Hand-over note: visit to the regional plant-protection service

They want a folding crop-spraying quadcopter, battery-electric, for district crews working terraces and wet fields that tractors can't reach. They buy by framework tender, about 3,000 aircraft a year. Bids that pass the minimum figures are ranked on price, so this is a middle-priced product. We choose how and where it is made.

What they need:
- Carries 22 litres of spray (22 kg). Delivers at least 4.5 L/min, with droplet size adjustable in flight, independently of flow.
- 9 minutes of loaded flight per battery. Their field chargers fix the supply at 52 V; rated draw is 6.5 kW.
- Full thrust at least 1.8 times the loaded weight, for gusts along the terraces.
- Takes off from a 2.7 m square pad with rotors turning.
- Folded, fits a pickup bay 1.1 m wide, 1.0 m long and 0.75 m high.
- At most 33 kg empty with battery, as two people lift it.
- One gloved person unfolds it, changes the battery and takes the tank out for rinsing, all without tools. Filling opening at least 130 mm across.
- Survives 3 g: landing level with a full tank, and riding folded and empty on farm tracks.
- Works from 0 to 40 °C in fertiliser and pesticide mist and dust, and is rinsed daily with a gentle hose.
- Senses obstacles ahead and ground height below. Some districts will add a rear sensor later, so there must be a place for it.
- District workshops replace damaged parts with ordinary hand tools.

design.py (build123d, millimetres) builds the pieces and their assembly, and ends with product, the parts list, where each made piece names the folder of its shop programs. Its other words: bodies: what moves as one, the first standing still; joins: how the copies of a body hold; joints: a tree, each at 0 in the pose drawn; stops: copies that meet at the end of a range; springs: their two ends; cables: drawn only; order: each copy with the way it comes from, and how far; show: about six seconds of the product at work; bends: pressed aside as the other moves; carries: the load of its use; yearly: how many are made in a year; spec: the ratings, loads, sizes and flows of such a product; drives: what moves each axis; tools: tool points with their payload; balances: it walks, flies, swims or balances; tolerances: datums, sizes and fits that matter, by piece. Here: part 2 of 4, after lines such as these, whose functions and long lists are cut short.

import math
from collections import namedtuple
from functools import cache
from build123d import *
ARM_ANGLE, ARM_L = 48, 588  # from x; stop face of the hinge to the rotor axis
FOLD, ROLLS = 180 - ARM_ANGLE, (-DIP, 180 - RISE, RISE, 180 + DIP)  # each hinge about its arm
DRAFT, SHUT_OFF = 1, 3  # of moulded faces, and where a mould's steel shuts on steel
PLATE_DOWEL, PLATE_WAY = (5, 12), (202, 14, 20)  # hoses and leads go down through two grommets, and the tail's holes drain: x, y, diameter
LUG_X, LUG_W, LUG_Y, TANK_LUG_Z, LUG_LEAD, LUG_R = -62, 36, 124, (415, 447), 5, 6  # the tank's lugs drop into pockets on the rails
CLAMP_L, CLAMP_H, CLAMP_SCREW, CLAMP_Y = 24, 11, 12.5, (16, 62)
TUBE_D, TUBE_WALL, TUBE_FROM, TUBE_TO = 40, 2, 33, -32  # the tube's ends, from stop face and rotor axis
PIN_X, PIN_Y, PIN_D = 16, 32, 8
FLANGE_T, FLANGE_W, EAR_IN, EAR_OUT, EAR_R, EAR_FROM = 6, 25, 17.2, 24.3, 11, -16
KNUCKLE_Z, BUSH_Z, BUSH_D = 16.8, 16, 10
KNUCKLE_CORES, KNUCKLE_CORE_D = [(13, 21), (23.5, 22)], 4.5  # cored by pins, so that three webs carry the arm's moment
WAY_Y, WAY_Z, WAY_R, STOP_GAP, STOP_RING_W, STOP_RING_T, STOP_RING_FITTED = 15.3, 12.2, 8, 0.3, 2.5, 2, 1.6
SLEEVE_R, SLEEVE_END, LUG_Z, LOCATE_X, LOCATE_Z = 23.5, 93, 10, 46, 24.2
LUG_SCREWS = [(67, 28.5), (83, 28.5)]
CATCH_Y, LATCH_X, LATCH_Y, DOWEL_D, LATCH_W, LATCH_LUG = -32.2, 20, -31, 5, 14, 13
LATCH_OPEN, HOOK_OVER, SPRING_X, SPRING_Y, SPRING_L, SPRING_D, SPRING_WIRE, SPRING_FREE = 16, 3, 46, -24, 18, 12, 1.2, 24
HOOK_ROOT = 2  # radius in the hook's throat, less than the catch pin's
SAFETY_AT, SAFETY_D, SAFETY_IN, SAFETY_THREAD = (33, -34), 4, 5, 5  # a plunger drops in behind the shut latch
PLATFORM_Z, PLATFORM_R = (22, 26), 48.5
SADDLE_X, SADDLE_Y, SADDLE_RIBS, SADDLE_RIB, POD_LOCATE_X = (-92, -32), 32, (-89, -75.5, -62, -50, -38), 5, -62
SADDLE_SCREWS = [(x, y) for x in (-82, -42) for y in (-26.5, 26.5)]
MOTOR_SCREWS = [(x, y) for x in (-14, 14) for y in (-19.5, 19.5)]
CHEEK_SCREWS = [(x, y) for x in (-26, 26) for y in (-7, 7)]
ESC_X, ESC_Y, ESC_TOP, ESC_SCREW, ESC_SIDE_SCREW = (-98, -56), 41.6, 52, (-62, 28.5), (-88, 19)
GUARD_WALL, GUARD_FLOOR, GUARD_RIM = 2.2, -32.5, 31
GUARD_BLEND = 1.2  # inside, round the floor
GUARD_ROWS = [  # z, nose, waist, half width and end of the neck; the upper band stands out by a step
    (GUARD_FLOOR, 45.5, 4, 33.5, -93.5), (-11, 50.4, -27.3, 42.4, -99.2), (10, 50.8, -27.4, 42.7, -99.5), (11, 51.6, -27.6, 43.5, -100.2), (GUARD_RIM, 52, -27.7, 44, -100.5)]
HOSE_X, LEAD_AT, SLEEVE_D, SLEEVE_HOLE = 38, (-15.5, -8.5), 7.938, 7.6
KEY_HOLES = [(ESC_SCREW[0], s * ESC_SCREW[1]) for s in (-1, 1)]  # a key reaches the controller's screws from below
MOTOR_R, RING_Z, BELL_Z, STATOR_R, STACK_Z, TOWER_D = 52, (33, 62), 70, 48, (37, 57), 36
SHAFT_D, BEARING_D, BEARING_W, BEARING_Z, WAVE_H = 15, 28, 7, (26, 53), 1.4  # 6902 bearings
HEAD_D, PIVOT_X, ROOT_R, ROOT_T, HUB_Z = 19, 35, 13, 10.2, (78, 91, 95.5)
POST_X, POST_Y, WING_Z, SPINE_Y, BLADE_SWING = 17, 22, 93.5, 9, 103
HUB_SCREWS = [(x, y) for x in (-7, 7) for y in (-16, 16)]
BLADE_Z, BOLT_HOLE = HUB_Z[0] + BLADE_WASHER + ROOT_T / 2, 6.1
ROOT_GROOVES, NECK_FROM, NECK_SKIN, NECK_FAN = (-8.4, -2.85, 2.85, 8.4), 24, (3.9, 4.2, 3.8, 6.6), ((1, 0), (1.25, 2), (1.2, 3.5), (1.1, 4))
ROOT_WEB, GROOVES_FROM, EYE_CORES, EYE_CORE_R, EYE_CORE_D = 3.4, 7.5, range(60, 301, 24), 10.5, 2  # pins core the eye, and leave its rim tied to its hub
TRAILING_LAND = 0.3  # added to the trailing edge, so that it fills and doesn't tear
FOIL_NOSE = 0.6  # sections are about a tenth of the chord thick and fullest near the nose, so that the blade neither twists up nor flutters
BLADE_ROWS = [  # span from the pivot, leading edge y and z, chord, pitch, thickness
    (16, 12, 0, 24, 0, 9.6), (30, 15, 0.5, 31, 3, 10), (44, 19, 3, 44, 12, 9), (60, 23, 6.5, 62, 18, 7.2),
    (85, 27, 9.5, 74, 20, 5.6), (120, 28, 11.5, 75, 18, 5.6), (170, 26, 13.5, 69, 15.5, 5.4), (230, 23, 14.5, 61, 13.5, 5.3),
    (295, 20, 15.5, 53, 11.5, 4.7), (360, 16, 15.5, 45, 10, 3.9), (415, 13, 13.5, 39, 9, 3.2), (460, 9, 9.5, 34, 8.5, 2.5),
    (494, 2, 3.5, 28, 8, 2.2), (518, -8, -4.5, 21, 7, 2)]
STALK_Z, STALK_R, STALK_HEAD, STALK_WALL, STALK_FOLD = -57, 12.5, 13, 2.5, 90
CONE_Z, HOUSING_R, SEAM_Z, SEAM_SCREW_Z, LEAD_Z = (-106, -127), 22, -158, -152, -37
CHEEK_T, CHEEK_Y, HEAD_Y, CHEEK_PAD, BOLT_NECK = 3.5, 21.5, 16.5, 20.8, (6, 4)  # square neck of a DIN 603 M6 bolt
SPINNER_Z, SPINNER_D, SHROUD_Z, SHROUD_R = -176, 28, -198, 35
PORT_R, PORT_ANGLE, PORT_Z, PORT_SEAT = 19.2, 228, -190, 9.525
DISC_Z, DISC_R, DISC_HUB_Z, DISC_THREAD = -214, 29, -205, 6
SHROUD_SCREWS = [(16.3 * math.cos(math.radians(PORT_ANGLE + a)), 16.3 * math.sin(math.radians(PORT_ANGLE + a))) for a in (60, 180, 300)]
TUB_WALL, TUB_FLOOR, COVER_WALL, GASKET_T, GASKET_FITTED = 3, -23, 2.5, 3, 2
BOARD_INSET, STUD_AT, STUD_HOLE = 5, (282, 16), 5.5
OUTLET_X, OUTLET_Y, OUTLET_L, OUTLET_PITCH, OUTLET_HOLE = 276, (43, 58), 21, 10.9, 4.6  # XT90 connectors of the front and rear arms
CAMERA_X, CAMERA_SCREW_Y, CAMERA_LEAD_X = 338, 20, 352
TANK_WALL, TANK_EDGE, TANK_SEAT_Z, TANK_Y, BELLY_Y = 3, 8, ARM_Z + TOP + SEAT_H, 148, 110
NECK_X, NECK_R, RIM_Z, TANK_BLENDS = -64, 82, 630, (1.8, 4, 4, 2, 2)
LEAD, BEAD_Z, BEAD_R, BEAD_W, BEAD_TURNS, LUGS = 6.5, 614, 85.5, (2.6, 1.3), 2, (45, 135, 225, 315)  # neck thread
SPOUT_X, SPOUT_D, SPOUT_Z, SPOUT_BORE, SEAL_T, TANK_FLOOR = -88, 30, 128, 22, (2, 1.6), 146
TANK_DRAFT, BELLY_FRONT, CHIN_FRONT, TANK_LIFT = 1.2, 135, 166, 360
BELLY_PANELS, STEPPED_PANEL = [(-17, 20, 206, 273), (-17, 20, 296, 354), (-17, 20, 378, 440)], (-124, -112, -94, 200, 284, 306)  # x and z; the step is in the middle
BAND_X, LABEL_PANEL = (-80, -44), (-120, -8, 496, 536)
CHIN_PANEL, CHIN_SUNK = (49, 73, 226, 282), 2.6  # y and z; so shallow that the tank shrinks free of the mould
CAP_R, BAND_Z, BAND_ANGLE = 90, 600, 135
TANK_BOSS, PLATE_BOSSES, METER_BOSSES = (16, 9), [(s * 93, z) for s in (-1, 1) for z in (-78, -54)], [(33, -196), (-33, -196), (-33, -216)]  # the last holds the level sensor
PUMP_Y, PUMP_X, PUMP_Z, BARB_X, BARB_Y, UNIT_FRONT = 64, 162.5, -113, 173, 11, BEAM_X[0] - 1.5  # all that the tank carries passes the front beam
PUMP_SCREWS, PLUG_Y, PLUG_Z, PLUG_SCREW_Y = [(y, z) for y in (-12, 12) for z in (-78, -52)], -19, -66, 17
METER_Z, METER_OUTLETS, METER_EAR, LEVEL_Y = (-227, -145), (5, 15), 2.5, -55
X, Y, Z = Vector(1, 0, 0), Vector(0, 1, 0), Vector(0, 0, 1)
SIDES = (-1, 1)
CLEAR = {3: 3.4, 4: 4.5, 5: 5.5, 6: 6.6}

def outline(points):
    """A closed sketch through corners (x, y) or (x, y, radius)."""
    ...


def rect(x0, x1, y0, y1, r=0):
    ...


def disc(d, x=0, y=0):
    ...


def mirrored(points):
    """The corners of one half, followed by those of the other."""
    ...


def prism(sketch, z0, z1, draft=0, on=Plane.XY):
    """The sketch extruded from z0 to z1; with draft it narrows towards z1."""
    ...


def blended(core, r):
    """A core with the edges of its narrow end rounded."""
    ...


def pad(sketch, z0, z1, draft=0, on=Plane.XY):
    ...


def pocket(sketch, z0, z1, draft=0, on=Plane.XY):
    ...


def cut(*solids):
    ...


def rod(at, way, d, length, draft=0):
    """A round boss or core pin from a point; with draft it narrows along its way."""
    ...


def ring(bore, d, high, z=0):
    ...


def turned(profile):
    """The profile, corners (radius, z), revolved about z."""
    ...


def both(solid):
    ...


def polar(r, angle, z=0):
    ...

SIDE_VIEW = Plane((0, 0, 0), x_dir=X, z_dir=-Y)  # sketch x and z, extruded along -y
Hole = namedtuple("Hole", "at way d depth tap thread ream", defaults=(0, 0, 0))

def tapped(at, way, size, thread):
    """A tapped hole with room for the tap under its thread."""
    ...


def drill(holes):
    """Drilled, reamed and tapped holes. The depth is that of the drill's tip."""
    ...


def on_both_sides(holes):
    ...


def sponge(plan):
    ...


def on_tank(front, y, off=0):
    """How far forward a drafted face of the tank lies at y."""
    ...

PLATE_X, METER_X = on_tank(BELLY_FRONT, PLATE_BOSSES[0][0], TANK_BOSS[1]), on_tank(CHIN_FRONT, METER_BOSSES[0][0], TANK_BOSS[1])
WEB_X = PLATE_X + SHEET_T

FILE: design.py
# ==== Tank
def tank_block(side, front, plan):
    """The sharp core of a bulge, from its three views; the side view has draft from the middle."""
    halves = [prism(outline(side), 0, s * 160, TANK_DRAFT, SIDE_VIEW) for s in SIDES]
    across = prism(outline([*front, *[(-y, z) for y, z in reversed(front)]]), -250, 150, on=Plane.YZ)
    return (halves[0].fuse(halves[1]) & across & prism(outline(mirrored(plan)), 100, 650)).solid()


@cache
def tank_cores():
    e, seat = TANK_EDGE, TANK_SEAT_Z + TANK_EDGE - 2.5
    shoulder = tank_block([(-170, seat), (-191, 494), (-191, 566), (-172, 586), (58, 586), (73, 570), (73, 486), (58, seat)],
                          [(TANK_Y - e - 9, 450), (TANK_Y - e, 474), (TANK_Y - e, 552), (92, 600)], [(-200, 100), (-150, 150), (48, 150), (82, 112)])
    belly = tank_block([(e - BELLY_FRONT, 500), (e - BELLY_FRONT, 140), (44, 140), (60, 176), (60, 500)],
                       [(BELLY_Y - e, 510), (BELLY_Y - e, 186), (20, TANK_FLOOR + e)], [(-140, 110), (42, 110), (70, 86)])
    chin = tank_block([(e - CHIN_FRONT, 290), (e - CHIN_FRONT, 196), (-130, 158), (-100, 158), (-100, 305), (-122, 305)],
                      [(BELLY_Y - e - 2, 310), (BELLY_Y - e - 2, 189), (18, 157)], [(-165, 76), (-140, 108), (-90, 108)])
    return shoulder, belly, chin


def tank_panels(wall):
    """Sunk panels and the band, on both sides."""
    sunk = [(*p, BELLY_Y - 4) for p in BELLY_PANELS] + [(*BAND_X, 120, TANK_LUG_Z[0] - 8, BELLY_Y - 3), (*LABEL_PANEL, TANK_Y - 5)]
    plans = [(rect(x0 + 4, x1 - 4, z0 + 4, z1 - 4), y) for x0, x1, z0, z1, y in sunk]
    x0, step_x, x1, z0, step_z, z1 = STEPPED_PANEL
    plans.append((outline([(x0 + 4, z0 + 4), (x1 - 4, z0 + 4), (x1 - 4, z1 - 4), (step_x + 4, z1 - 4), (step_x + 4, step_z - 1, 10), (x0 + 4, step_z - 5)]), BELLY_Y - 4))
    (y0, y1, z0, z1), x = CHIN_PANEL, CHIN_SUNK - CHIN_FRONT
    cores = [prism(plan, y + 4, y + 5, on=SIDE_VIEW) for plan, y in plans] + [prism(rect(y0 + 4, y1 - 4, z0 + 4, z1 - 4), x - 4, x - 5, on=Plane.YZ)]
    return [c for core in cores for c in both(core.offset_3d(None, 4 + wall))]


def tank_lug(wall):
    """It tapers below, to find its pocket and push the latch's bolt aside."""
    half, (low, top) = LUG_W / 2 - LUG_R, TANK_LUG_Z
    side = [(half - LUG_LEAD, low + LUG_R), (half, low + LUG_R + 2 * LUG_LEAD), (half, top - LUG_R)]
    plan = outline([*[(LUG_X + x, z) for x, z in side], *[(LUG_X - x, z) for x, z in reversed(side)]])
    return prism(plan, BELLY_Y - TANK_WALL - 3, LUG_Y - LUG_R, DRAFT, SIDE_VIEW).offset_3d(None, LUG_R - wall)


def neck_bead():
    """The neck's thread. It starts and ends square to the mould's pull."""
    root, crest = BEAD_W
    section = Plane.XZ * outline([(NECK_R - 1, -root / 2), (NECK_R, -root / 2), (BEAD_R, -crest / 2), (BEAD_R, crest / 2), (NECK_R, root / 2), (NECK_R - 1, root / 2)])
    half = Solid.sweep(section, Edge.make_helix(LEAD, LEAD / 2, NECK_R), is_frenet=True)
    return Compound([Pos(0, 0, BEAD_Z + k * LEAD / 2) * Rot(0, 0, 180 * k) * half for k in range(2 * BEAD_TURNS)])


@cache
def tank_body(wall, top=RIM_Z):
    """The outside of the tank, or the room that a wall leaves in it."""
    neck = turned([(0, 570), (NECK_R - wall, 570), (NECK_R - wall, top), (0, top)])
    shoulder, *bulges = [core.offset_3d(None, TANK_EDGE - wall) for core in tank_cores()]
    with BuildPart() as body:
        add(shoulder)
        for bulge, blend in zip((*bulges, Pos(NECK_X, 0) * neck, *both(tank_lug(wall))), TANK_BLENDS):
            add(bulge)
            fillet(body.edges(Select.NEW), blend + wall)
        cut(*tank_panels(wall))
        if not wall:
            rims = [edge for face in body.faces().filter_by(Plane.XZ) for rim in face.inner_wires() for edge in rim.edges()]
            fillet([*rims, *body.edges(Select.NEW)], TANK_WALL)
            add(Pos(NECK_X, 0) * neck_bead())
    return body.part


TANK_HOLES = [Hole(Vector(SPOUT_X, 0, TANK_FLOOR), Z, SPOUT_BORE, 18)]


def make_tank():
    with BuildPart() as tank:
        add(tank_body(0))
        cut(tank_body(TANK_WALL))
        drill(TANK_HOLES)
    return tank.part


CAP_Z = RIM_Z + 2 * GASKET_FITTED + 2  # its roof bears on gasket, strainer rim and gasket
CAP_SKIRT, LUG_HALF, LUG_T = -23, 9, 3.3
STRAINER, COLLAR_H = (62, 60, NECK_R - TANK_WALL - 0.4, NECK_R + 0.2), 6  # the strainer's floor, depth, collar and rim; the blow pin sizes the neck's bore


def lug_top(angle):
    """Each lug lies under the thread's last turn."""
    return BEAD_Z + (BEAD_TURNS - 1 + angle / 360) * LEAD - BEAD_W[0] / 2 - 0.05 - CAP_Z


def cap_windows():
    """Steel that comes through the roof to form the top of each lug, on the thread's lower flank."""
    slope, flank = math.atan(LEAD / (2 * math.pi * NECK_R)), math.atan((BEAD_W[0] - BEAD_W[1]) / 2 / (BEAD_R - NECK_R))
    ramp = Rot(math.degrees(slope), -math.degrees(flank), 0) * prism(rect(-20, 20, -20, 20), 0, 40)
    shutting = prism(rect(NECK_R - 0.7, CAP_R, -LUG_HALF - 1.2, LUG_HALF + 1.2), 4, CAP_SKIRT, SHUT_OFF)
    pin = shutting & prism(rect(0, BEAD_R + 1.2, -2 * LUG_HALF, 2 * LUG_HALF), 4, CAP_SKIRT, 0.6)
    return [Rot(0, 0, a) * (pin & Pos(NECK_R, 0, lug_top(a)) * ramp).solid() for a in LUGS]


def make_cap():
    """z = 0 under its roof."""
    skirt = CAP_SKIRT
    with BuildPart() as cap:
        add(turned([(0, 0), (BEAD_R + 0.6, 0), (BEAD_R + 0.9, skirt), (CAP_R, skirt), (CAP_R - 0.5, 3, 2), (0, 3)]))
        add(turned([(62, 2), (65.5, 2), (65, 11), (62.5, 11)]))
        for a in range(30, 360, 60):
            add(Rot(0, 0, a) * prism(rect(63, CAP_R - 1, -2.5, 2.5, 1), 1, 14, 2))
        pad(rect(-63.5, 63.5, -10, 10), 1, 12, 2)
        pad(rect(-4, 4, CAP_R - 2, CAP_R + 10, 1.5), skirt, skirt + 3, DRAFT)  # thumb tab
        for a in LUGS:
            add(Rot(0, 0, a) * prism(rect(NECK_R + 0.5, BEAD_R + 2, -LUG_HALF, LUG_HALF), lug_top(a) + 2, lug_top(a) - LUG_T, DRAFT))
        pocket(rect(-60, 60, -7, 7, 2), 0, 9, 2)
        cut(rod((0, 0, 12), -Z, 6, 4), *cap_windows(), *[rod((s * 45, 0, 12), -Z, 5, 0.8, 20) for s in SIDES])
    return cap.part


def gasket_plan():
    return (disc(2 * STRAINER[3]) - disc(2 * STRAINER[2] - 0.8)).face()


def make_gasket():
    return sponge(gasket_plan())


def make_strainer():
    """Its collar centres it in the neck, and a gasket is stretched over it on each face of the rim."""
    floor, depth, mouth, rim = STRAINER
    with BuildPart() as strainer:
        add(turned([(0, -depth), (floor, -depth, 5), (mouth - 0.15, -COLLAR_H), (mouth, 0), (rim, 0), (rim, 2), (mouth, 2), (mouth - 0.2, 3.2), (mouth - 1.6, 3.2),
                    (mouth - 1.9, -COLLAR_H), (floor - 1.6, 2 - depth, 3), (0, 2 - depth)]))
        for k in range(-8, 9):
            half = math.sqrt(54 ** 2 - (6 * k) ** 2)
            for s in SIDES:
                pocket(rect(s * 2, s * half, 6 * k - 0.8, 6 * k + 0.8), 2 - depth, -depth)
    return strainer.part


BAND_LUG, BAND_H, BAND_LUGS = NECK_R + 7.5, 8.5, ((1, 3, 3.2), (-1, 6.5, 2.3))  # side, top and hole of each lug


def band_holes():
    return [Hole(Vector(s * BAND_LUG, top, BAND_H / 2), -Y, d, top + 2) for s, top, d in BAND_LUGS]


@cache
def moulded_band():
    with BuildPart() as band:
        add(turned([(NECK_R, 0), (NECK_R + 3.5, 0), (NECK_R + 3.4, BAND_H), (NECK_R + 0.1, BAND_H)]))
        pocket(rect(-100, 100, -100, 0.5), 0, BAND_H)
        for s, top, _ in BAND_LUGS:
            pad(rect(s * (NECK_R + 1), s * (BAND_LUG + 4.5), 0.5, top), 0, BAND_H, 0.6)
    return band.part


def make_neck_band():
    """Half of the band that stiffens the neck under its thread."""
    with BuildPart() as band:
        add(moulded_band())
        drill(band_holes())
    return band.part


# ==== Arm hinge
@cache
def cast_socket():
    """Knuckle, latch lugs and a slit sleeve for the tube. Turned over, it serves the arms that fold the other way."""
    root = outline([(-2, -20), (31, -20), (31, 14), (34.5, 14), (PIN_X + 8, PIN_Y + EAR_R, 7), (PIN_X - EAR_R, PIN_Y + EAR_R, 7), (PIN_X - EAR_R, 20, 2), (-2, 20)])
    sleeve = [(0, 25), (16.5, 25), (SLEEVE_R, 30), (SLEEVE_R, SLEEVE_END - 6), (SLEEVE_R + 1, SLEEVE_END - 5), (SLEEVE_R + 1, SLEEVE_END), (0, SLEEVE_END)]
    with BuildPart() as socket:
        add(Plane.YZ.location * turned(sleeve))
        for s in SIDES:
            pad(root, 0, s * KNUCKLE_Z, DRAFT)
            pad(rect(60, 90, 19, 34, 4), 0, s * LUG_Z, DRAFT)
            pad(outline([(LATCH_X - 6, -15), (LATCH_X - 6, LATCH_Y - 6, 5), (SAFETY_AT[0] + 6.3, SAFETY_AT[1] - 7.3, 6), (SAFETY_AT[0] + 6.3, -15)]), 0, s * LATCH_LUG, DRAFT)
            pad(rect(SPRING_X - 8, SPRING_X + 6.5, SPRING_Y, -21, 1), 0, s * 6.5, DRAFT)
        add(rod((SPRING_X, SPRING_Y + 1, 0), -Y, SPRING_D - 2 * SPRING_WIRE - 0.4, 3.5, 8))
        add(rod((LOCATE_X, 0, SLEEVE_R - 2), Z, 8.4, LOCATE_Z - SLEEVE_R + 2, 3))
        pocket(rect(-5, STOP_GAP, -30, 30), -20, 20)
        cut(*socket_cores())
        for s in SIDES:
            cut(*[rod((x, y, s * KNUCKLE_Z), -s * Z, KNUCKLE_CORE_D, KNUCKLE_Z, 1.5) for x, y in KNUCKLE_CORES])
            cut(rod((PIN_X, PIN_Y, s * KNUCKLE_Z), -s * Z, 15.6, KNUCKLE_Z - BUSH_Z), rod((PIN_X, PIN_Y, s * KNUCKLE_Z), -s * Z, BUSH_D - 0.6, KNUCKLE_Z, 1.5))
    return socket.part


def cable_way(wider=0):
    return rect(-WAY_Y - wider, WAY_Y + wider, -WAY_Z - wider, WAY_Z + wider, WAY_R + wider)


def stop_ring_plan():
    return (cable_way(STOP_RING_W) - cable_way()).face()


def make_stop_ring():
    """Squeezed as the latch shuts: it takes up the castings' scatter and keeps spray out of the arm."""
    with BuildPart() as stop:
        pad(stop_ring_plan(), 0, STOP_RING_T)
    return stop.part


def socket_cores():
    """What the side cores form: cable way, the stop ring's rebate and latch gap from the stop face; tube seat and slit from the mouth."""
    gap = lambda floor, end: prism(rect(-45, floor, -LATCH_W / 2 - 0.7, LATCH_W / 2 + 0.7), 0, end, 0.6, Plane.YZ)
    return [prism(cable_way(), 0, TUBE_FROM, DRAFT, Plane.YZ) + prism(cable_way(STOP_RING_W + 0.15), 0, STOP_RING_FITTED, DRAFT, Plane.YZ),
            gap(-20.6, LATCH_X + 7) + gap(SPRING_Y + 0.2, SAFETY_AT[0] + 7),
            rod((SLEEVE_END, 0, 0), -X, TUBE_D - 0.2, SLEEVE_END - TUBE_FROM, 0.6), prism(rect(16, 40, -1.7, 1.7), SLEEVE_END, 52, 0.6, Plane.YZ)]


def socket_holes():
    holes = [Hole(Vector(PIN_X, PIN_Y, BUSH_Z), -Z, BUSH_D - 0.2, 2 * BUSH_Z + 5, ream=BUSH_D - 0.02),
             Hole(Vector(LATCH_X, LATCH_Y, LATCH_LUG), -Z, DOWEL_D - 0.2, 2 * LATCH_LUG + 4, ream=DOWEL_D), tapped((LOCATE_X, 0, LOCATE_Z), -Z, 4, 6),
             *[tapped((*SAFETY_AT, s * LATCH_LUG), -s * Z, 6, 7.5) for s in SIDES]]
    for x, y in LUG_SCREWS:
        holes += [Hole(Vector(x, y, LUG_Z), -Z, CLEAR[4], LUG_Z + 0.8), tapped((x, y, -LUG_Z), Z, 4, LUG_Z + 0.5)]
    return holes


SEAT_D = TUBE_D + 0.04


def make_arm_socket():
    with BuildPart() as socket:
        add(cast_socket())
        cut(rod((SLEEVE_END, 0, 0), -X, SEAT_D, SLEEVE_END - TUBE_FROM), Plane.YZ.offset(SLEEVE_END).location * turned([(0, 0), (SEAT_D / 2 + 0.5, 0), (SEAT_D / 2, -0.5), (0, -0.5)]))
        drill(socket_holes())
    return socket.part


LATCH_HOLES = [Hole(Vector(LATCH_X, LATCH_Y, LATCH_W / 2), -Z, DOWEL_D - 0.1, LATCH_W + 4, ream=DOWEL_D + 0.1)]


@cache
def cast_latch():
    """A hook with a thumb tail. The catch lies outside the pivot, so that load pulls it shut; off the catch, its heel stops on the socket."""
    a, tail = math.radians(LATCH_OPEN), SLEEVE_END - 3
    tail_y = LATCH_Y + (-SLEEVE_R - 1 - LATCH_Y - (tail - LATCH_X) * math.sin(a)) / math.cos(a)
    face, throat, seat, locked = -DOWEL_D / 2, CATCH_Y - DOWEL_D / 2, SPRING_Y - SPRING_L, SAFETY_AT[1] - SAFETY_D / 2 - 0.3
    hook = [(face, throat, HOOK_ROOT), (face, CATCH_Y + HOOK_OVER), (face - 1.5, CATCH_Y + HOOK_OVER), (-10.5, -37, 1), (-8, -41.7, 2)]
    back = [(LATCH_X, -42.7, 20), (SAFETY_AT[0] - 2, -43, 8), (SPRING_X - 7, seat - 5, 6), (tail, tail_y - 4, 1.5), (tail, tail_y)]
    inside = [(56, seat, 10), (SPRING_X - 7.5, seat, 1), (SAFETY_AT[0] + 2.5, locked, 1), (LATCH_X + 7, locked, 2), (LATCH_X + 5, LATCH_Y + 5.5, 4), (LATCH_X - 5, LATCH_Y + 5.5, 2)]
    heel = [(11.5, -20, 1), (7, -20, 1), (LATCH_X - 8, throat, 2)]
    with BuildPart() as latch:
        for s in SIDES:
            pad(outline(hook + back + inside + heel), 0, s * LATCH_W / 2, DRAFT)
        add(rod((SPRING_X, seat - 1, 0), Y, SPRING_D - 2 * SPRING_WIRE - 0.4, 3.5, 12))
        for s in SIDES:
            pocket(rect(LATCH_X - 8, LATCH_X + 6, -40.2, -36.8, 1.4), s * LATCH_W / 2, s * 2.2, 3)
            cut(rod((LATCH_X, LATCH_Y, s * LATCH_W / 2), -s * Z, DOWEL_D - 0.4, LATCH_W / 2, 2))
    return latch.part


def make_latch():
    with BuildPart() as latch:
        add(cast_latch())
        drill(LATCH_HOLES)
    return latch.part


def make_latch_spring():
    with BuildPart() as spring:
        add(rod((0, 0, 0), Z, SPRING_D, SPRING_L))
        cut(rod((0, 0, 0), Z, SPRING_D - 2 * SPRING_WIRE, SPRING_L))
    return spring.part


PIN_L, PIN_THREAD, PIN_RELIEF, PIN_HEAD, PIN_FLATS, PIN_FIT = 2 * EAR_OUT + 0.1, 11, 1.5, (12.5, 4), 10, PIN_D - 0.03
PIN_PROFILE = [(2.3, -PIN_L - PIN_THREAD), (3, -PIN_L - PIN_THREAD + 0.7), (3, -PIN_L), (PIN_FIT / 2 - 0.3, -PIN_L), (PIN_FIT / 2, -PIN_L + 0.3), (PIN_FIT / 2, 0),
               (PIN_HEAD[0] / 2, 0), (PIN_HEAD[0] / 2, PIN_HEAD[1] - 0.5), (PIN_HEAD[0] / 2 - 0.5, PIN_HEAD[1])]


def make_hinge_pin():
    with BuildPart() as pin:
        add(turned([(0, PIN_PROFILE[0][1]), *PIN_PROFILE, (0, PIN_HEAD[1])]))
        cut(ring(4.6, 7, PIN_RELIEF, -PIN_L - PIN_RELIEF), ring(PIN_FIT - 0.3, 9, PIN_RELIEF, -PIN_RELIEF))  # run-outs of thread and grinding wheel
        for s in SIDES:
            pocket(rect(s * PIN_FLATS / 2, s * 8, -8, 8), 1, PIN_HEAD[1])
    return pin.part


# ==== Motor pod
def saddle(z, to):
    """Features of one half of the tube clamp: ribs, walls and screw bosses from a plate at z."""
    up = math.copysign(1, to - z)
    for x in SADDLE_RIBS:
        pad(rect(x - SADDLE_RIB / 2, x + SADDLE_RIB / 2, -23, 23), z, to, DRAFT)
    for s in SIDES:
        pad(rect(SADDLE_X[0] + 0.5, SADDLE_X[1] + 1.5, s * 20.5, s * 24.5), z, to, DRAFT)
    add([rod((x, y, z), up * Z, 10.8, abs(to - z), DRAFT) for x, y in SADDLE_SCREWS])
    cut(rod((SADDLE_X[0] - 1, 0, 0), X, TUBE_D, SADDLE_X[1] - SADDLE_X[0] + 2))


@cache
def cast_mount():
    under, top = PLATFORM_Z
    with BuildPart() as mount:
        pad((disc(2 * PLATFORM_R) + rect(SADDLE_X[0] - 4, -30, -SADDLE_Y, SADDLE_Y, 3)).face(), under, top, 2)
        for s in SIDES:
            pad(rect(-40, 34, s * 23.5, s * 27.5, 1.5), under, 8, 1.5)
        pocket(outline([(-30, 0), (40, 0), (40, 20), (-30, 8)]), -30, 30, on=SIDE_VIEW)
        saddle(under, 0.6)
        add(prism(rect(TUBE_TO, TUBE_TO + 3, -24, 24), under, 8, DRAFT) - rod((TUBE_TO, 0, 0), X, TUBE_D - 2 * TUBE_WALL, 3))  # stops the tube's end
        cut(rod((0, 0, top), -Z, TOWER_D + 0.3, top - under, 2), *[rod((x, y, 0.6), Z, 4, 20, 1.2) for x, y in SADDLE_SCREWS])
    return mount.part


def mount_holes():
    return ([tapped((x, y, 0.6), Z, 5, 16) for x, y in SADDLE_SCREWS] + [Hole(Vector(x, y, PLATFORM_Z[1]), -Z, CLEAR[4], 6) for x, y in MOTOR_SCREWS]
            + [Hole(Vector(ESC_SCREW[0], s * ESC_SCREW[1], PLATFORM_Z[1]), -Z, CLEAR[3], 6) for s in SIDES])


def make_motor_mount():
    with BuildPart() as mount:
        add(cast_mount())
        drill(mount_holes())
    return mount.part


CAP_PLATE, GUARD_SEAT = (-26, -22), GUARD_FLOOR + 2.5


@cache
def cast_mount_cap():
    """The lower half of the tube clamp; its tongue carries guard and stalk."""
    under, top = CAP_PLATE
    with BuildPart() as cap:
        pad(outline(mirrored([(SADDLE_X[0] - 0.2, SADDLE_Y, 3), (SADDLE_X[1] + 0.2, SADDLE_Y, 3), (-16, 17, 6), (32, 17, 4)])), top, under, 2)
        for s in SIDES:
            pad(rect(-34, 30, s * 13, s * 16.5, 1), top, top + 6, 1.5)
            pad(rect(s * 21.5, s * 30.5, -11.5, 11.5, 4), under, GUARD_SEAT, 2)
        add(rod((POD_LOCATE_X, 0, top), Z, 10, 3, DRAFT))
        saddle(top, -0.6)
        cut(*[rod((x, y, -0.6), -Z, 5.2, -0.6 - under, 1) for x, y in SADDLE_SCREWS])
    return cap.part


def mount_cap_holes():
    return ([Hole(Vector(x, y, CAP_PLATE[0]), Z, CLEAR[5], 29) for x, y in SADDLE_SCREWS] + [tapped((x, y, GUARD_SEAT), Z, 4, 9.6) for x, y in CHEEK_SCREWS]
            + [Hole(Vector(*LEAD_AT, CAP_PLATE[0]), Z, 6, 7), tapped((POD_LOCATE_X, 0, CAP_PLATE[0]), Z, 4, 7.5)] + [Hole(Vector(*p, CAP_PLATE[0]), Z, 3, 6) for p in KEY_HOLES])


def make_mount_cap():
    with BuildPart() as cap:
        add(cast_mount_cap())
        drill(mount_cap_holes())
    return cap.part


def guard_body(wall):
    sections = []
    for z, r, waist, w, end in GUARD_ROWS:
        r, w, end, z = r - wall, w - wall, end + wall, z + wall * (GUARD_SEAT - GUARD_FLOOR) / GUARD_WALL * (z == GUARD_FLOOR)
        waist, k = waist * r / (r + wall), 7 - wall
        corner = k * (1 - math.sqrt(0.5))
        edges = [Edge.make_three_point_arc((waist, -w, z), (r, 0, z), (waist, w, z)), Edge.make_line((waist, w, z), (end + k, w, z)),
                 Edge.make_three_point_arc((end + k, w, z), (end + corner, w - corner, z), (end, w - k, z)), Edge.make_line((end, w - k, z), (end, k - w, z)),
                 Edge.make_three_point_arc((end, k - w, z), (end + corner, corner - w, z), (end + k, -w, z)), Edge.make_line((end + k, -w, z), (waist, -w, z))]
        sections.append(Wire(edges))
    return Solid.make_loft(sections, ruled=True)


def guard_slots():
    """One for the tube, and two for the motor's cooling air."""
    r, top = TUBE_D / 2 + 0.5, GUARD_RIM + 1
    air = prism(outline([(-4.5, top), (-3.5, 14, 3), (3.5, 14, 3), (4.5, top)]), 46, 56, on=Plane.YZ)
    return [prism(outline([(-r - 2, top), (-r, -r, r - 1), (r, -r, r - 1), (r + 2, top)]), -105, -93, on=Plane.YZ), *[Rot(0, 0, s * 72) * air for s in SIDES]]


@cache
def moulded_guard():
    with BuildPart() as guard:
        add(guard_body(0))
        cut(blended(guard_body(GUARD_WALL), GUARD_BLEND))
        cut(*guard_slots())
        openings = [(*p, CLEAR[4]) for p in CHEEK_SCREWS] + [(*p, 7) for p in SADDLE_SCREWS] + [(*p, 4) for p in KEY_HOLES] + [(HOSE_X, 0, SLEEVE_HOLE), (*LEAD_AT, 6)]
        cut(*[rod((x, y, GUARD_FLOOR), Z, d, 2.6) for x, y, d in openings])
    return guard.part


GUARD_SIDE = 43.74


def guard_holes():
    return on_both_sides([Hole(Vector(ESC_SIDE_SCREW[0], GUARD_SIDE, ESC_SIDE_SCREW[1]), -Y, CLEAR[3], 4.5)])


def make_pod_guard():
    with BuildPart() as guard:
        add(moulded_guard())
        drill(guard_holes())
    return guard.part


# ==== Motor
BOND = 0.03  # stator and magnet ring are bonded with a retaining compound that bears 200 C
BASE_OUTSIDE = [(TOWER_D / 2 - 0.6, 23), (TOWER_D / 2 - 0.1, 23.5), (TOWER_D / 2 - 0.1, PLATFORM_Z[1]), (28, PLATFORM_Z[1]), (28, 32), (20, 32), (20, STACK_Z[0]),
                (TOWER_D / 2 - BOND, STACK_Z[0]), (TOWER_D / 2 - BOND, 59.5), (TOWER_D / 2 - 0.5, 60)]
SLIDING_SEAT, TIGHT_SEAT = (BEARING_D + 0.01) / 2, (BEARING_D - 0.005) / 2  # H7 above, K6 below
BASE_INSIDE = [(BEARING_D / 2 + 0.5, 60), (SLIDING_SEAT, 59.5), (SLIDING_SEAT, BEARING_Z[1] - WAVE_H), (11.5, BEARING_Z[1] - WAVE_H), (11.5, BEARING_Z[0] + BEARING_W),
               (TIGHT_SEAT, BEARING_Z[0] + BEARING_W), (TIGHT_SEAT, 23.5), (BEARING_D / 2 + 0.5, 23)]
BASE_HOLES = [tapped((x, y, PLATFORM_Z[1]), Z, 4, 7.5) for x, y in MOTOR_SCREWS]


def make_motor_base():
    with BuildPart() as base:
        add(turned(BASE_OUTSIDE + BASE_INSIDE))
        drill(BASE_HOLES)
    return base.part


BELL_BOSS, BELL_RIM, BELL_WEB, BELL_SPIGOT, BELL_SKIRT, BELL_FOOT = 23, 46, BELL_Z - 3, 50 - BOND, 58, BEARING_Z[1] + BEARING_W
BELL_HOLES = [tapped((x, y, BELL_Z), -Z, 4, 9.5) for x, y in HUB_SCREWS]
FAN_SLOTS, FAN_R, FAN_D, FAN_Z, FAN_H = range(15, 360, 30), 43.3, 20, 62.7, 4  # the posts between the rim's slots pump air through the stator

def make_bell():
    r, seam = SHAFT_D / 2, RING_Z[1]
    with BuildPart() as bell:
        add(turned([(r, BELL_FOOT), (HEAD_D / 2, BELL_FOOT), (HEAD_D / 2, seam), (BELL_BOSS, seam), (BELL_BOSS, BELL_WEB), (BELL_RIM, BELL_WEB), (BELL_RIM, BELL_SKIRT),
                    (BELL_SPIGOT - 0.4, BELL_SKIRT), (BELL_SPIGOT, BELL_SKIRT + 0.4), (BELL_SPIGOT, seam), (MOTOR_R, seam), (MOTOR_R, BELL_Z - 1), (MOTOR_R - 1, BELL_Z),
                    (r + 0.6, BELL_Z), (r, BELL_Z - 0.6)]))
        cut(*[rod(polar(FAN_R, a, FAN_Z), Z, FAN_D, FAN_H) for a in FAN_SLOTS])
        drill(BELL_HOLES)
    return bell.part


JOURNAL_D, BELL_SEAT_D, SHAFT_RELIEF = SHAFT_D + 0.005, SHAFT_D + 0.04, 2  # k5 in the bearings
SHAFT_END = BEARING_Z[0] + 0.3  # short, so that the end screw clamps inner rings, spacer and bell against the head
SHAFT_PROFILE = [(SHAFT_D / 2 - 0.5, SHAFT_END), (JOURNAL_D / 2, SHAFT_END + 0.5), (JOURNAL_D / 2, BELL_FOOT), (BELL_SEAT_D / 2, BELL_FOOT + 0.5), (BELL_SEAT_D / 2, BELL_Z),
                 (HEAD_D / 2 - 0.02, BELL_Z), (HEAD_D / 2 - 0.02, BELL_Z + 2.5), (HEAD_D / 2 - 0.5, BELL_Z + 3)]
SHAFT_HOLE = tapped((0, 0, SHAFT_END), Z, 6, 11)


def make_motor_shaft():
    with BuildPart() as shaft:
        add(turned([(0, SHAFT_END), *SHAFT_PROFILE, (0, BELL_Z + 3)]))
        cut(ring(SHAFT_D - 0.4, HEAD_D, SHAFT_RELIEF, BELL_Z - SHAFT_RELIEF))
        drill([SHAFT_HOLE])
    return shaft.part


# ==== Propeller
def hub_plan():
    tip = PIVOT_X + ROOT_R
    quarter = [(tip, ROOT_R, ROOT_R - 0.5), (POST_X, ROOT_R, 5), (POST_X, POST_Y, 3)]
    return outline(mirrored([*quarter, *[(-x, y, r) for x, y, r in reversed(quarter)]]))


HUB_HOLES = [Hole(Vector(x, y, HUB_Z[1]), -Z, CLEAR[4], 24) for x, y in HUB_SCREWS]


def make_hub():
    with BuildPart() as hub:
        pad(hub_plan(), BELL_Z, HUB_Z[1])
        for s in SIDES:
            pocket(rect(s * POST_X, s * 50, -30, 30), HUB_Z[0], HUB_Z[1])
        drill(HUB_HOLES + [Hole(Vector(0, 0, HUB_Z[1]), -Z, HEAD_D, 30)] + [tapped((s * PIVOT_X, 0, HUB_Z[0]), -Z, 6, 10) for s in SIDES])
    return hub.part


def make_hub_bridge():
    with BuildPart() as bridge:
        pad(hub_plan(), HUB_Z[1], HUB_Z[2])
        for s in SIDES:
            pocket(rect(-50, 50, s * SPINE_Y, s * 30), WING_Z, HUB_Z[2])
        drill([Hole(Vector(x, y, WING_Z), -Z, CLEAR[4], 6) for x, y in HUB_SCREWS] + [Hole(Vector(s * PIVOT_X, 0, HUB_Z[2]), -Z, BOLT_HOLE, 9) for s in SIDES])
    return bridge.part


def blade_point(row, hand, angle, thick=1):
    """A point of a cambered section: the leading edge at 0, the back at 90, the trailing edge at 180 degrees."""
    span, y, z, chord, pitch, t = row
    a, foil = math.radians(angle), min(pitch / 7, 1)
    u = (1 - math.cos(a)) / 2
    camber = foil * 0.16 * chord * u * (1 - u) - u * chord * math.sin(math.radians(pitch))
    across = t * math.sin(a) * (1 + FOIL_NOSE * foil * math.cos(a)) + foil * TRAILING_LAND * u ** 3 * math.tanh(5 * math.sin(a))
    return Vector(span, hand * (y - u * chord * math.cos(math.radians(pitch))), z + camber + thick * across / 2)


def neck_grooves(hand):
    """They core the thick neck from below, run along the load and fade out."""
    def section(row, y, skin, start=0):
        span, edge, _, chord, pitch, _ = row
        floor = blade_point(row, hand, math.degrees(math.acos(1 - 2 * (edge - y) / (chord * math.cos(math.radians(pitch)))))).Z - skin
        corners = ((0, -0.9, floor), (0, 0.9, floor), (1, 1.3, floor - 12), (1, -1.3, floor - 12))
        return Wire.make_polygon([(start - lean if start else span, hand * (y + side), z) for lean, side, z in corners])

    rows = BLADE_ROWS[1:5]
    return [Solid.make_loft([section(rows[0], y, NECK_SKIN[0], NECK_FROM), *[section(row, y * fan + shift, skin) for row, (fan, shift), skin in zip(rows, NECK_FAN, NECK_SKIN)]], ruled=True)
            for y in ROOT_GROOVES]


def blade(hand):
    angles = (90, 120, 145, 163, 173, 180, 187, 197, 215, 240, 270, 300, 325, 343, 353, 0, 7, 17, 35, 60)
    knots = [(a - 90) % 360 for a in angles] + [360]
    sections = [Wire([Edge.make_spline([blade_point(row, hand, a) for a in angles], periodic=True, parameters=knots)]) for row in BLADE_ROWS]
    with BuildPart() as part:
        for s in SIDES:
            pad(outline([(-ROOT_R, -ROOT_R, 12), (30, -ROOT_R, 4), (30, ROOT_R, 4), (-ROOT_R, ROOT_R, 12)]), 0, s * ROOT_T / 2, DRAFT)
        add(Solid.make_loft(sections))
        cut(rod((0, 0, -ROOT_T / 2), Z, 10.2, ROOT_T))
        for s in SIDES:  # the root is cored from both faces
            cut(*[rod(polar(EYE_CORE_R, angle, s * ROOT_T / 2), -s * Z, EYE_CORE_D, (ROOT_T - ROOT_WEB) / 2, DRAFT) for angle in EYE_CORES])
            for y in ROOT_GROOVES:
                pocket(rect(GROOVES_FROM, NECK_FROM - 3, y - 1.2, y + 1.2, 1), s * (ROOT_T / 2 + 0.5), s * ROOT_WEB / 2, DRAFT)
        cut(*neck_grooves(hand))
    return part.part


def make_blade_ccw():
    return blade(1)


def make_blade_cw():
    return blade(-1)


# ==== Stalk and atomiser
CHEEK_UNDER = GUARD_FLOOR - CHEEK_T


@cache
def moulded_cheek():
    """One side of the stalk's bracket, with the flange that is screwed under the pod."""
    y, top = CHEEK_Y, GUARD_FLOOR
    half = [(49, top, 1), (49, top - 3, 2), (20, -75, 12), (13, -85, 3)]
    plate = outline([*half, *[(-x, z, r) for x, z, r in reversed(half)]])
    with BuildPart() as cheek:
        pad(plate, -y, -y - CHEEK_T, DRAFT, SIDE_VIEW)
        add(rod((0, y, STALK_Z), -Y, 33, y - HEAD_Y, 5))
        pad(rect(-46, 46, CHEEK_UNDER, top), -y, -0.2, 0.6, SIDE_VIEW)
        for s in SIDES:
            cut(rod((s * HOSE_X, 0, top), -Z, SLEEVE_HOLE, 9))
        cut(rod((0, y + CHEEK_T, STALK_Z), -Y, 27.6, y + CHEEK_T - CHEEK_PAD, 5))
        half = BOLT_NECK[0] / 2 + 0.3
        pocket(rect(-half, half, STALK_Z - half, STALK_Z + half), -CHEEK_PAD, -HEAD_Y, DRAFT, SIDE_VIEW)
    return cheek.part


def cheek_holes():
    return [Hole(Vector(x, y, GUARD_FLOOR), -Z, CLEAR[4], 6) for x, y in CHEEK_SCREWS if y > 0] + [Hole(Vector(-LEAD_AT[0], -LEAD_AT[1], GUARD_FLOOR), -Z, 5, 6)]


def make_stalk_cheek():
    with BuildPart() as cheek:
        add(moulded_cheek())
        drill(cheek_holes())
    return cheek.part


SLEEVE_Z, SLEEVE_WALL = (-122, -28), 0.8


def make_hose_sleeve():
    """Soft tube, 1/4 by 5/16 inch. It grips the hose where that leaves the pod, and bends with it when the stalk folds."""
    with BuildPart() as sleeve:
        add(ring(SLEEVE_D - 2 * SLEEVE_WALL, SLEEVE_D, SLEEVE_Z[1] - SLEEVE_Z[0], SLEEVE_Z[0]))
    return sleeve.part


def stalk_core():
    r, big = STALK_R - STALK_WALL, HOUSING_R - STALK_WALL
    return turned([(0, -STALK_HEAD), (r - 0.9, -STALK_HEAD, 1), (r, CONE_Z[0] - 0.5), (big - 0.3, CONE_Z[1] - 0.5), (big, SEAM_Z), (0, SEAM_Z)])


@cache
def moulded_stalk():
    stop = CHEEK_UNDER - STALK_Z
    with BuildPart() as stalk:
        add(turned([(0, -10), (STALK_R, -10), (STALK_R, CONE_Z[0], 6), (HOUSING_R, CONE_Z[1], 6), (HOUSING_R, SEAM_Z + 0.6), (HOUSING_R - 0.6, SEAM_Z), (0, SEAM_Z)]))
        for s in SIDES:
            pad(disc(2 * STALK_HEAD + 0.6), 0, s * HEAD_Y, DRAFT, SIDE_VIEW)
            pad(outline([(2, 8), (12, 1), (16, stop, 1), (7, stop, 1)]), 0, s * 2.2, DRAFT, SIDE_VIEW)  # stops it upright
        for s in SIDES:
            cut(SIDE_VIEW.location * Rot(90 - 90 * s, 0, 0) * turned([(6.4, 2), (9.8, 2), (10.1, HEAD_Y + 1), (6.1, HEAD_Y + 1)]))
            pocket(rect(-1.5, 1.5, -152 + 5, -130, 1.2), s * (HOUSING_R - 0.7), s * (HOUSING_R + 1), on=SIDE_VIEW)
        cut(stalk_core(), *both(rod((0, HEAD_Y, 0), -Y, 6.5, HEAD_Y, 0.6)))
    return stalk.part


LEAD_WAY = Vector(*LEAD_AT, 0).normalized()


def stalk_holes():
    return on_both_sides([Hole(Vector(0, HOUSING_R, SEAM_SCREW_Z), -Y, CLEAR[3], 5)]) + [Hole(LEAD_WAY * STALK_R + Z * LEAD_Z, -LEAD_WAY, 8, 8)]


def make_stalk():
    with BuildPart() as stalk:
        add(moulded_stalk())
        drill(stalk_holes())
    return stalk.part


SPIGOT_R, SPIGOT_Z, CHAMBER_Z = HOUSING_R - STALK_WALL - 0.25, SEAM_Z + 11, SPINNER_Z - 4
ATOMISER_OUTSIDE = [(19.5, SHROUD_Z), (20, SHROUD_Z + 0.5), (20, -182), (HOUSING_R, -180), (HOUSING_R, SEAM_Z), (SPIGOT_R, SEAM_Z), (SPIGOT_R, SPIGOT_Z - 0.5), (SPIGOT_R - 0.5, SPIGOT_Z)]
ATOMISER_INSIDE = [(15.5, SPIGOT_Z), (15.5, SPINNER_Z), (4, SPINNER_Z), (4, CHAMBER_Z), (12, CHAMBER_Z), (12, SHROUD_Z)]
ATOMISER_HOLES = (on_both_sides([tapped((0, SPIGOT_R, SEAM_SCREW_Z), -Y, 3, 5.2)]) + [Hole(Vector(s * 8, 0, SPINNER_Z), -Z, CLEAR[3], 6) for s in SIDES]
                  + [tapped(polar(PORT_R, PORT_ANGLE, PORT_Z), -polar(1, PORT_ANGLE), 5, 9.2)]
                  + [tapped((x, y, SHROUD_Z), Z, 3, 7) for x, y in SHROUD_SCREWS] + [Hole(Vector(HOUSING_R, 0, SPINNER_Z + 1.2), -X, 2, 8)])


def make_atomiser_body():
    """The motor stands in the drained upper bore; liquid enters the lower one and falls on the disc."""
    with BuildPart() as body:
        add(turned(ATOMISER_OUTSIDE + ATOMISER_INSIDE))
        cut(rod(polar(PORT_R, PORT_ANGLE, PORT_Z), polar(1, PORT_ANGLE), PORT_SEAT, 2))
        drill(ATOMISER_HOLES)
    return body.part


def make_shroud():
    z = SHROUD_Z
    with BuildPart() as shroud:
        add(turned([(12, z), (21, z), (SHROUD_R, z - 3.5), (SHROUD_R, z - 5.5), (SHROUD_R - 1.5, z - 5.5), (21, z - 2.5), (12, z - 2.5)]))
        cut(*[rod((x, y, z), -Z, CLEAR[3], 3) for x, y in SHROUD_SCREWS])
    return shroud.part


def flatted(d):
    return (disc(d) - rect(d / 2 - 0.45, d, -d, d)).face()


def make_spray_disc():
    z = DISC_Z
    with BuildPart() as part:
        add(turned([(0, z), (DISC_R, z), (DISC_R, z + 2), (9, z + 2), (5.1, z + 4), (4.8, DISC_HUB_Z), (0, DISC_HUB_Z)]))
        add([Rot(0, 0, a) * prism(rect(13, DISC_R - 0.5, -0.6, 0.6), z + 2, z + 4.5) for a in range(0, 360, 15)])  # vanes
        add([Rot(0, 0, a) * prism(rect(14, DISC_R - 1, -0.7, 0.7), z, z - 3) for a in range(0, 360, 45)])  # fan blades
        pocket(flatted(5.3), DISC_HUB_Z, z, 0.6)
    return part.part


# ==== Bought parts
HEADS = {"ISO4762": {3: (5.5, 3, 2.5), 4: (7, 4, 3), 5: (8.5, 5, 4), 6: (10, 6, 5)}, "ISO7380": {3: (5.7, 1.65, 2), 4: (7.6, 2.2, 2.5), 5: (9.5, 2.75, 3), 6: (10.5, 3.3, 4)},
         "TAPPING": {2.9: (5.5, 2.4, 1.8), 4.2: (8, 3.5, 2.6)}}


def hexagon(flats):
    return outline([tuple(polar(flats / math.sqrt(3), a))[:2] for a in range(0, 360, 60)])


@cache
def make_screw(name):
    kind, size = name.split()
    d, length = map(float, size.lstrip("M").split("x"))
    head, high, key = HEADS[kind][d]
    r = head / 2
    crown = {"ISO4762": [(r, 0.9 * high), (0.9 * r, high)], "ISO7380": [(r, 0.15 * high), (0.88 * r, 0.42 * high), (0.42 * r, high)], "TAPPING": [(r, 0.58 * high), (0.65 * r, high)]}[kind]
    tip = [(0.1 * d, -length), (d / 2, 0.8 * d - length)] if kind == "TAPPING" else [(0.38 * d, -length), (d / 2, 0.12 * d - length)]
    with BuildPart() as screw:
        add(turned([(0, -length), *tip, (d / 2, 0), (r, 0), *crown, (0, high)]))
        pocket(hexagon(key), high, 0.45 * high)
    return screw.part


def make_nut(d, flats, high, collar=0):
    with BuildPart() as nut:
        pad(hexagon(flats), 0, high)
        if collar:
            add(rod((0, 0, high), Z, 0.9 * flats, collar))
        cut(rod((0, 0, 0), Z, d, high + collar))
    return nut.part


def make_dowel():
    r, length = DOWEL_D / 2, 2 * LATCH_LUG
    with BuildPart() as dowel:
        add(turned([(0, 0), (r - 0.5, 0), (r, 0.5), (r, length - 5.5), (r + 0.04, length - 5), (r + 0.04, length - 0.5), (r - 0.5, length), (0, length)]))  # knurled at its upper end
    return dowel.part


def make_plate_dowel():
    r, length = PLATE_DOWEL[0] / 2, PLATE_DOWEL[1]
    with BuildPart() as dowel:
        add(turned([(0, 0), (r - 0.5, 0), (r, 0.5), (r, length - 0.5), (r - 0.5, length), (0, length)]))
    return dowel.part


def make_bush():
    with BuildPart() as bush:
        add(turned([(4.02, 1), (7.5, 1), (7.5, 0), (5, 0), (5, -8), (4.6, -8.5), (4.02, -8.5)]))
    return bush.part


def wave_washer(bore, d, thick, high):
    wave = (high - thick) / 2
    edge = lambda r: Edge.make_spline([polar(r, a, wave + wave * math.cos(math.radians(3 * a))) for a in range(0, 360, 10)], periodic=True)
    with BuildPart() as washer:
        extrude(Face.make_surface_from_curves(edge(bore / 2), edge(d / 2)), amount=thick, dir=Z)
    return washer.part


def make_safety_catch():
    """An index plunger's body; z = 0 on the socket's lug."""
    with BuildPart() as body:
        pad(hexagon(8), 0, 4)
        add(rod((0, 0, 0), -Z, 6, SAFETY_THREAD))
        cut(rod((0, 0, 4), -Z, SAFETY_D + 0.06, 4 + SAFETY_THREAD))
    return body.part


def make_safety_pin():
    r, tip = SAFETY_D / 2, -SAFETY_THREAD - SAFETY_IN
    with BuildPart() as pin:
        add(turned([(0, tip), (r - 0.3, tip), (r, tip + 0.3), (r, 4), (4, 4), (4, 8), (6, 11), (6, 14, 1.5), (0, 14)]))
    return pin.part


def make_stalk_bolt():
    square, deep = BOLT_NECK
    with BuildPart() as bolt:
        add(turned([(0, -50), (2.4, -50), (3, -49.4), (3, -32), (2.7, -32), (2.7, 0), (8, 0), (8, 0.6), (3.5, 3.5, 6), (0, 3.5)]))
        pad(rect(-square / 2, square / 2, -square / 2, square / 2), 0, -deep)
    return bolt.part


def make_arm_tube():
    """One hole clocks it in the socket. Of the four at the other end, one sets each arm's pod upright."""
    length = ARM_L + TUBE_TO - TUBE_FROM
    with BuildPart() as tube:
        add(rod((TUBE_FROM, 0, 0), X, TUBE_D, length))
        cut(rod((TUBE_FROM, 0, 0), X, TUBE_D - 2 * TUBE_WALL, length), rod((LOCATE_X, 0, 15), Z, 4.1, 6))
        cut(*[Rot(-roll, 0, 0) * rod((ARM_L + POD_LOCATE_X, 0, -15), -Z, 4.1, 6) for roll in ROLLS])
    return tube.part


def make_stator():
    low, high = STACK_Z
    with BuildPart() as stator:
        add(turned([(TOWER_D / 2, low), (33, low), (33, high), (TOWER_D / 2, high)]))
        cut(*[rod(polar(25.5, a, low), Z, 9, high - low) for a in range(0, 360, 45)])
        tooth = prism(outline(mirrored([(32, 1.4), (46, 1.4), (46.5, 3.3), (STATOR_R - 0.15, 3.3)])), low, high)
        coil = prism(rect(-2.7, 2.7, low - 2.5, high + 2.5), 33.5, 45, on=Plane.YZ)
        add([Rot(0, 0, a) * tooth.fuse(coil) for a in range(0, 360, 10)])
        pad(rect(-44, -34, -8, 8), 26.5, low - 2)  # phase terminals
    return stator.part


def make_magnet_ring():
    with BuildPart() as rotor:
        add(ring(100, 2 * MOTOR_R, RING_Z[1] - RING_Z[0], RING_Z[0]))
        add([Rot(0, 0, k * 360 / 42) * prism(rect(STATOR_R + 0.5, 50.2, -3, 3), *STACK_Z) for k in range(42)])
    return rotor.part


def make_speed_controller():
    x0, x1 = ESC_X
    with BuildPart() as esc:
        pad(rect(x0 + 0.5, x1, -ESC_Y, ESC_Y, 5), PLATFORM_Z[1], ESC_TOP)
        chamfer(esc.faces().sort_by(Axis.Z)[-1].edges(), 2)
        cut(*[prism(rect(x1 - 9, x1 + 1, y - 1.2, y + 1.2), 33, ESC_TOP) for y in range(-30, 31, 5)])
        pocket(rect(x0 + 6, x1 - 13, -30, 30, 2), ESC_TOP - 1.5, ESC_TOP)
        add(both(prism(rect(ESC_SIDE_SCREW[0] - 4.5, ESC_SIDE_SCREW[0] + 4.5, 34, ESC_Y - 0.2), 15, PLATFORM_Z[1])))
        cut(*[rod(*t) for t in ESC_THREADS])
    return esc.part


ESC_THREADS = [t for s in SIDES for t in ((Vector(ESC_SCREW[0], s * ESC_SCREW[1], PLATFORM_Z[1]), Z, 3, 6), (Vector(ESC_SIDE_SCREW[0], s * ESC_Y, ESC_SIDE_SCREW[1]), -s * Y, 3, 7.6))]
SPINNER_THREADS = [(Vector(s * 8, 0, SPINNER_Z), Z, 3, 6) for s in SIDES]
KNOB_THREADS = [(Vector(0, 0, 0), Z, 6, 12)]


def make_wing_knob():
    with BuildPart() as knob:
        add(turned([(0, 0), (12, 0), (12, 3), (7, 6), (6, 12), (0, 12)]))
        pad(outline([(-12, 2), (12, 2), (14, 17, 4), (-14, 17, 4)]), -2, 2, on=SIDE_VIEW)
        cut(*[rod(*t) for t in KNOB_THREADS])
    return knob.part


def make_atomiser_motor():
    with BuildPart() as motor:
        add(rod((0, 0, SPINNER_Z), Z, SPINNER_D, 34))
        cut(rod((0, 0, SPINNER_Z), Z, 6.1, 28), *[rod(*t) for t in SPINNER_THREADS])
    return motor.part


def make_atomiser_shaft():
    with BuildPart() as shaft:
        add([rod((0, 0, DISC_HUB_Z), Z, 6, SPINNER_Z + 27.9 - DISC_HUB_Z), rod((0, 0, DISC_Z + 0.5), -Z, 4, DISC_THREAD + 0.5)])
        pad(flatted(5), DISC_Z + 0.5, DISC_HUB_Z)
    return shaft.part


ELBOW_REACH, ELBOW_TOP = 15, 22


def make_nozzle_elbow():
    """Its thread points to -z and its barb to +x."""
    with BuildPart() as elbow:
        pad(hexagon(8), 0, 3)
        add([rod((0, 0, -5), Z, 5, 5), rod((0, 0, 3), Z, 9, ELBOW_REACH + 1), rod((0, 0, ELBOW_REACH), X, 7, 11), rod((11, 0, ELBOW_REACH), X, 4.5, ELBOW_TOP - 11)])
        cut(rod((0, 0, -5), Z, 3, ELBOW_REACH + 6), rod((0, 0, ELBOW_REACH), X, 3, ELBOW_TOP))
    return elbow.part


def module(x, y, high, ports=()):
    """A cased module with keyed sockets in its sides."""
    with BuildPart() as case:
        pad(rect(-x / 2, x / 2, -y / 2, y / 2, 3), 0, high)
        chamfer(case.faces().sort_by(Axis.Z)[-1].edges(), 1)
        for s, at in ports:
            pocket(rect(s * (x / 2 - 1), s * x, at - 4, at + 4), 4, 9)
    return case.part


def make_antenna():
    with BuildPart() as antenna:
        add(turned([(0, 0), (11, 0), (11, 45, 1), (0, 45)]))
    return antenna.part


def make_radio():
    with BuildPart() as radio:
        add(module(38, 52, 22))
        cut(ring(10, 30, 3, 19))
        add([Rot(0, 0, a) * prism(rect(4, 14, -0.5, 0.5), 19, 21.5) for a in range(0, 360, 40)])
    return radio.part


def block(x0, x1, y, z0, z1, threads=(), r=2):
    with BuildPart() as part:
        pad(rect(x0, x1, -y, y, r), z0, z1)
        if threads:
            cut(*[rod(*t) for t in threads])
    return part.part


def make_arm_outlet():
    with BuildPart() as outlet:
        pad(rect(-OUTLET_L / 2, OUTLET_L / 2, -5.1, 5.1, 2), 0, 19)
        add([rod((s * OUTLET_PITCH / 2, 0, 0), -Z, OUTLET_HOLE - 0.2, 3.5) for s in SIDES])
    return outlet.part


def make_battery_terminal():
    with BuildPart() as terminal:
        pad(rect(-6, 6, -6, 6, 1), 0, 16)
        add(rod((0, 0, 0), -Z, STUD_HOLE - 0.2, 3.5))
        pocket(hexagon(4), 16, 13)
    return terminal.part


CAMERA_THREADS = [(Vector(CAMERA_X, s * CAMERA_SCREW_Y, TUB_FLOOR), -Z, 3, 7) for s in SIDES]


def make_camera():
    with BuildPart() as camera:
        add(block(322, 357, 33, TUB_FLOOR - 5, TUB_FLOOR, CAMERA_THREADS, 4))
        add(block(325, 355, 28, TUB_FLOOR - 23, TUB_FLOOR - 5, CAMERA_THREADS, 4))
        cut(*[rod((355, y, TUB_FLOOR - 14), -X, d, 1.5) for y, d in ((0, 13), (-17, 9), (17, 9))])
    return camera.part


OBSTACLE_THREADS = [(Vector(u * CLAMP_SCREW, v * CLAMP_Y[1], CLAMP_H), Z, 3, 10) for u in SIDES for v in SIDES]
TERRAIN_THREADS = [(Vector(u * CLAMP_SCREW, v * CLAMP_Y[0], -CLAMP_H), -Z, 3, 10) for u in SIDES for v in SIDES]


def make_obstacle_radar():
    """Stands on the front brace, with its ribbed face to +x."""
    with BuildPart() as radar:
        pad(rect(-112, 112, 22, 70, 3), -2, 16, on=Plane.YZ)
        for s in SIDES:
            pad(rect(-17, 17, s * CLAMP_Y[1] - 13, s * CLAMP_Y[1] + 13, 2), CLAMP_H, 23)
            for z in (24, 46, 68):
                pad(rect(s * 36, s * 108, z - 2, z + 2), 16, 22, 10, Plane.YZ)
            for y in (34, 110):
                pad(rect(s * y - 2, s * y + 2, 23, 69), 16, 22, 10, Plane.YZ)
        for y in (-18, 0, 18):
            for z in (31, 46, 61):
                pad(rect(y - 7, y + 7, z - 7, z + 7), 16, 22, 45, Plane.YZ)
        cut(*[rod(*t) for t in OBSTACLE_THREADS])
    return radar.part


def make_terrain_radar():
    with BuildPart() as radar:
        pad(rect(-34, 18, -28, 28, 6), -CLAMP_H - 11, -CLAMP_H)
        add(Pos(-9, 0) * turned([(0, -90), (27, -90, 4), (27, -38), (29, -36), (29, -28), (22, -22), (0, -22)]))
        cut(*[rod(*t) for t in TERRAIN_THREADS])
    return radar.part


PUMP_THREADS = [(Vector(WEB_X, y, z), X, 4, 8) for y, z in PUMP_SCREWS]
PLUG_THREADS = [(Vector(WEB_X, s * PLUG_SCREW_Y, PLUG_Z), X, 4, 8) for s in SIDES]
BOSS_THREADS = [(Vector(0, 0, TANK_BOSS[1]), -Z, 5, 7)]
PUMP_TOP, BARB_Z, METER_IN, PLUG_END = -42, PUMP_Z - 8, (27, -175), 178


def make_tank_boss():
    """As welded: its foot has melted to the draft of the tank's wall, which falls away along +x."""
    d, high = TANK_BOSS
    with BuildPart() as boss:
        add(rod((0, 0, high), -Z, d, high + 1))
        cut(Rot(0, TANK_DRAFT, 0) * rod((0, 0, 0), -Z, 2 * d, 3), *[rod(*t) for t in BOSS_THREADS])
    return boss.part


def make_pump():
    """Its head is turned so that the inlet lies outboard."""
    with BuildPart() as pump:
        pad(rect(WEB_X, UNIT_FRONT, -22, 22, 4), PUMP_Z, -86)
        pad(rect(WEB_X, PUMP_X - 8, -17, 17), -86, PUMP_TOP - 4)
        add([rod((PUMP_X, 0, -86), Z, 35, PUMP_TOP + 86), *both(rod((BARB_X, BARB_Y, BARB_Z), Z, 7.5, 10))])
        cut(rod((PUMP_X, 0, PUMP_TOP), -Z, 6.1, 20), *[rod(*t) for t in PUMP_THREADS])
        cut(*both(rod((BARB_X, BARB_Y, BARB_Z), Z, 5, 20)), rod((BARB_X, -BARB_Y, PUMP_Z + 9), Y, 4, 2 * BARB_Y))
    return pump.part


def make_pump_rotor():
    with BuildPart() as rotor:
        add(turned([(0, -19.9), (3, -19.9), (3, 0.5), (16.5, 0.5), (16.5, 14, 2), (0, 14)]))
        cut(*[rod(polar(11, a, 14), -Z, 5, 3) for a in range(0, 360, 60)])
    return rotor.part


def make_tank_plug():
    with BuildPart() as plug:
        pad(rect(-PLUG_SCREW_Y - 5, PLUG_SCREW_Y + 5, PLUG_Z - 13, PLUG_Z + 13, 4), WEB_X, WEB_X + 14, on=Plane.YZ)
        add([rod((WEB_X, 0, PLUG_Z), X, 20, PLUG_END - WEB_X), rod((WEB_X + 16, 0, PLUG_Z), X, 25, 10)])
        cut(*[rod(*t) for t in PLUG_THREADS])
    return plug.part


def make_flow_meter():
    (low, top), (y, z), (ear_y, ear_z) = METER_Z, METER_IN, METER_BOSSES[0]
    with BuildPart() as meter:
        pad(outline([(-20, low, 4), (20, low, 4), (24, -190), (21, top - 8, 3), (-21, top - 8, 3), (-24, -190)]), CHIN_FRONT + 1, UNIT_FRONT - 1.5, 6, Plane.YZ)
        pad(rect(-ear_y - 7, ear_y + 7, ear_z - 7, ear_z + 7, 6), METER_X, METER_X + METER_EAR, on=Plane.YZ)
        add([rod((UNIT_FRONT - 2, 0, -190), X, 30, 2, 20), rod((BARB_X, -y, z), Y, 6.5, 2 * y), *[rod((BARB_X, s * v, top - 12), Z, 9, 12) for s in SIDES for v in METER_OUTLETS]])
        cut(*[rod((METER_X, *p), X, CLEAR[5], METER_EAR) for p in METER_BOSSES[:2]], rod((BARB_X + 0.5, -y, z), Y, 4, 2 * y))
        cut(*[rod((BARB_X, s * v, z), Z, 3, top - z) for s in SIDES for v in METER_OUTLETS])
    return meter.part


def make_level_sensor():
    """It feels through the wall when the last litre and a half is reached; the flow meter counts down to there."""
    y, z = METER_BOSSES[2]
    with BuildPart() as sensor:
        pad(disc(20, LEVEL_Y, z), on_tank(CHIN_FRONT, LEVEL_Y, 0.3), METER_X + METER_EAR, on=Plane.YZ)
        pad(rect(LEVEL_Y, y + 7, z - 7, z + 7, 6), METER_X, METER_X + METER_EAR, on=Plane.YZ)
        cut(rod((METER_X, y, z), X, CLEAR[5], METER_EAR))
    return sensor.part


SUMP_BARB, SUMP_THREAD, FILTER_THREAD = (-30, 8, -7.5), 11, 8
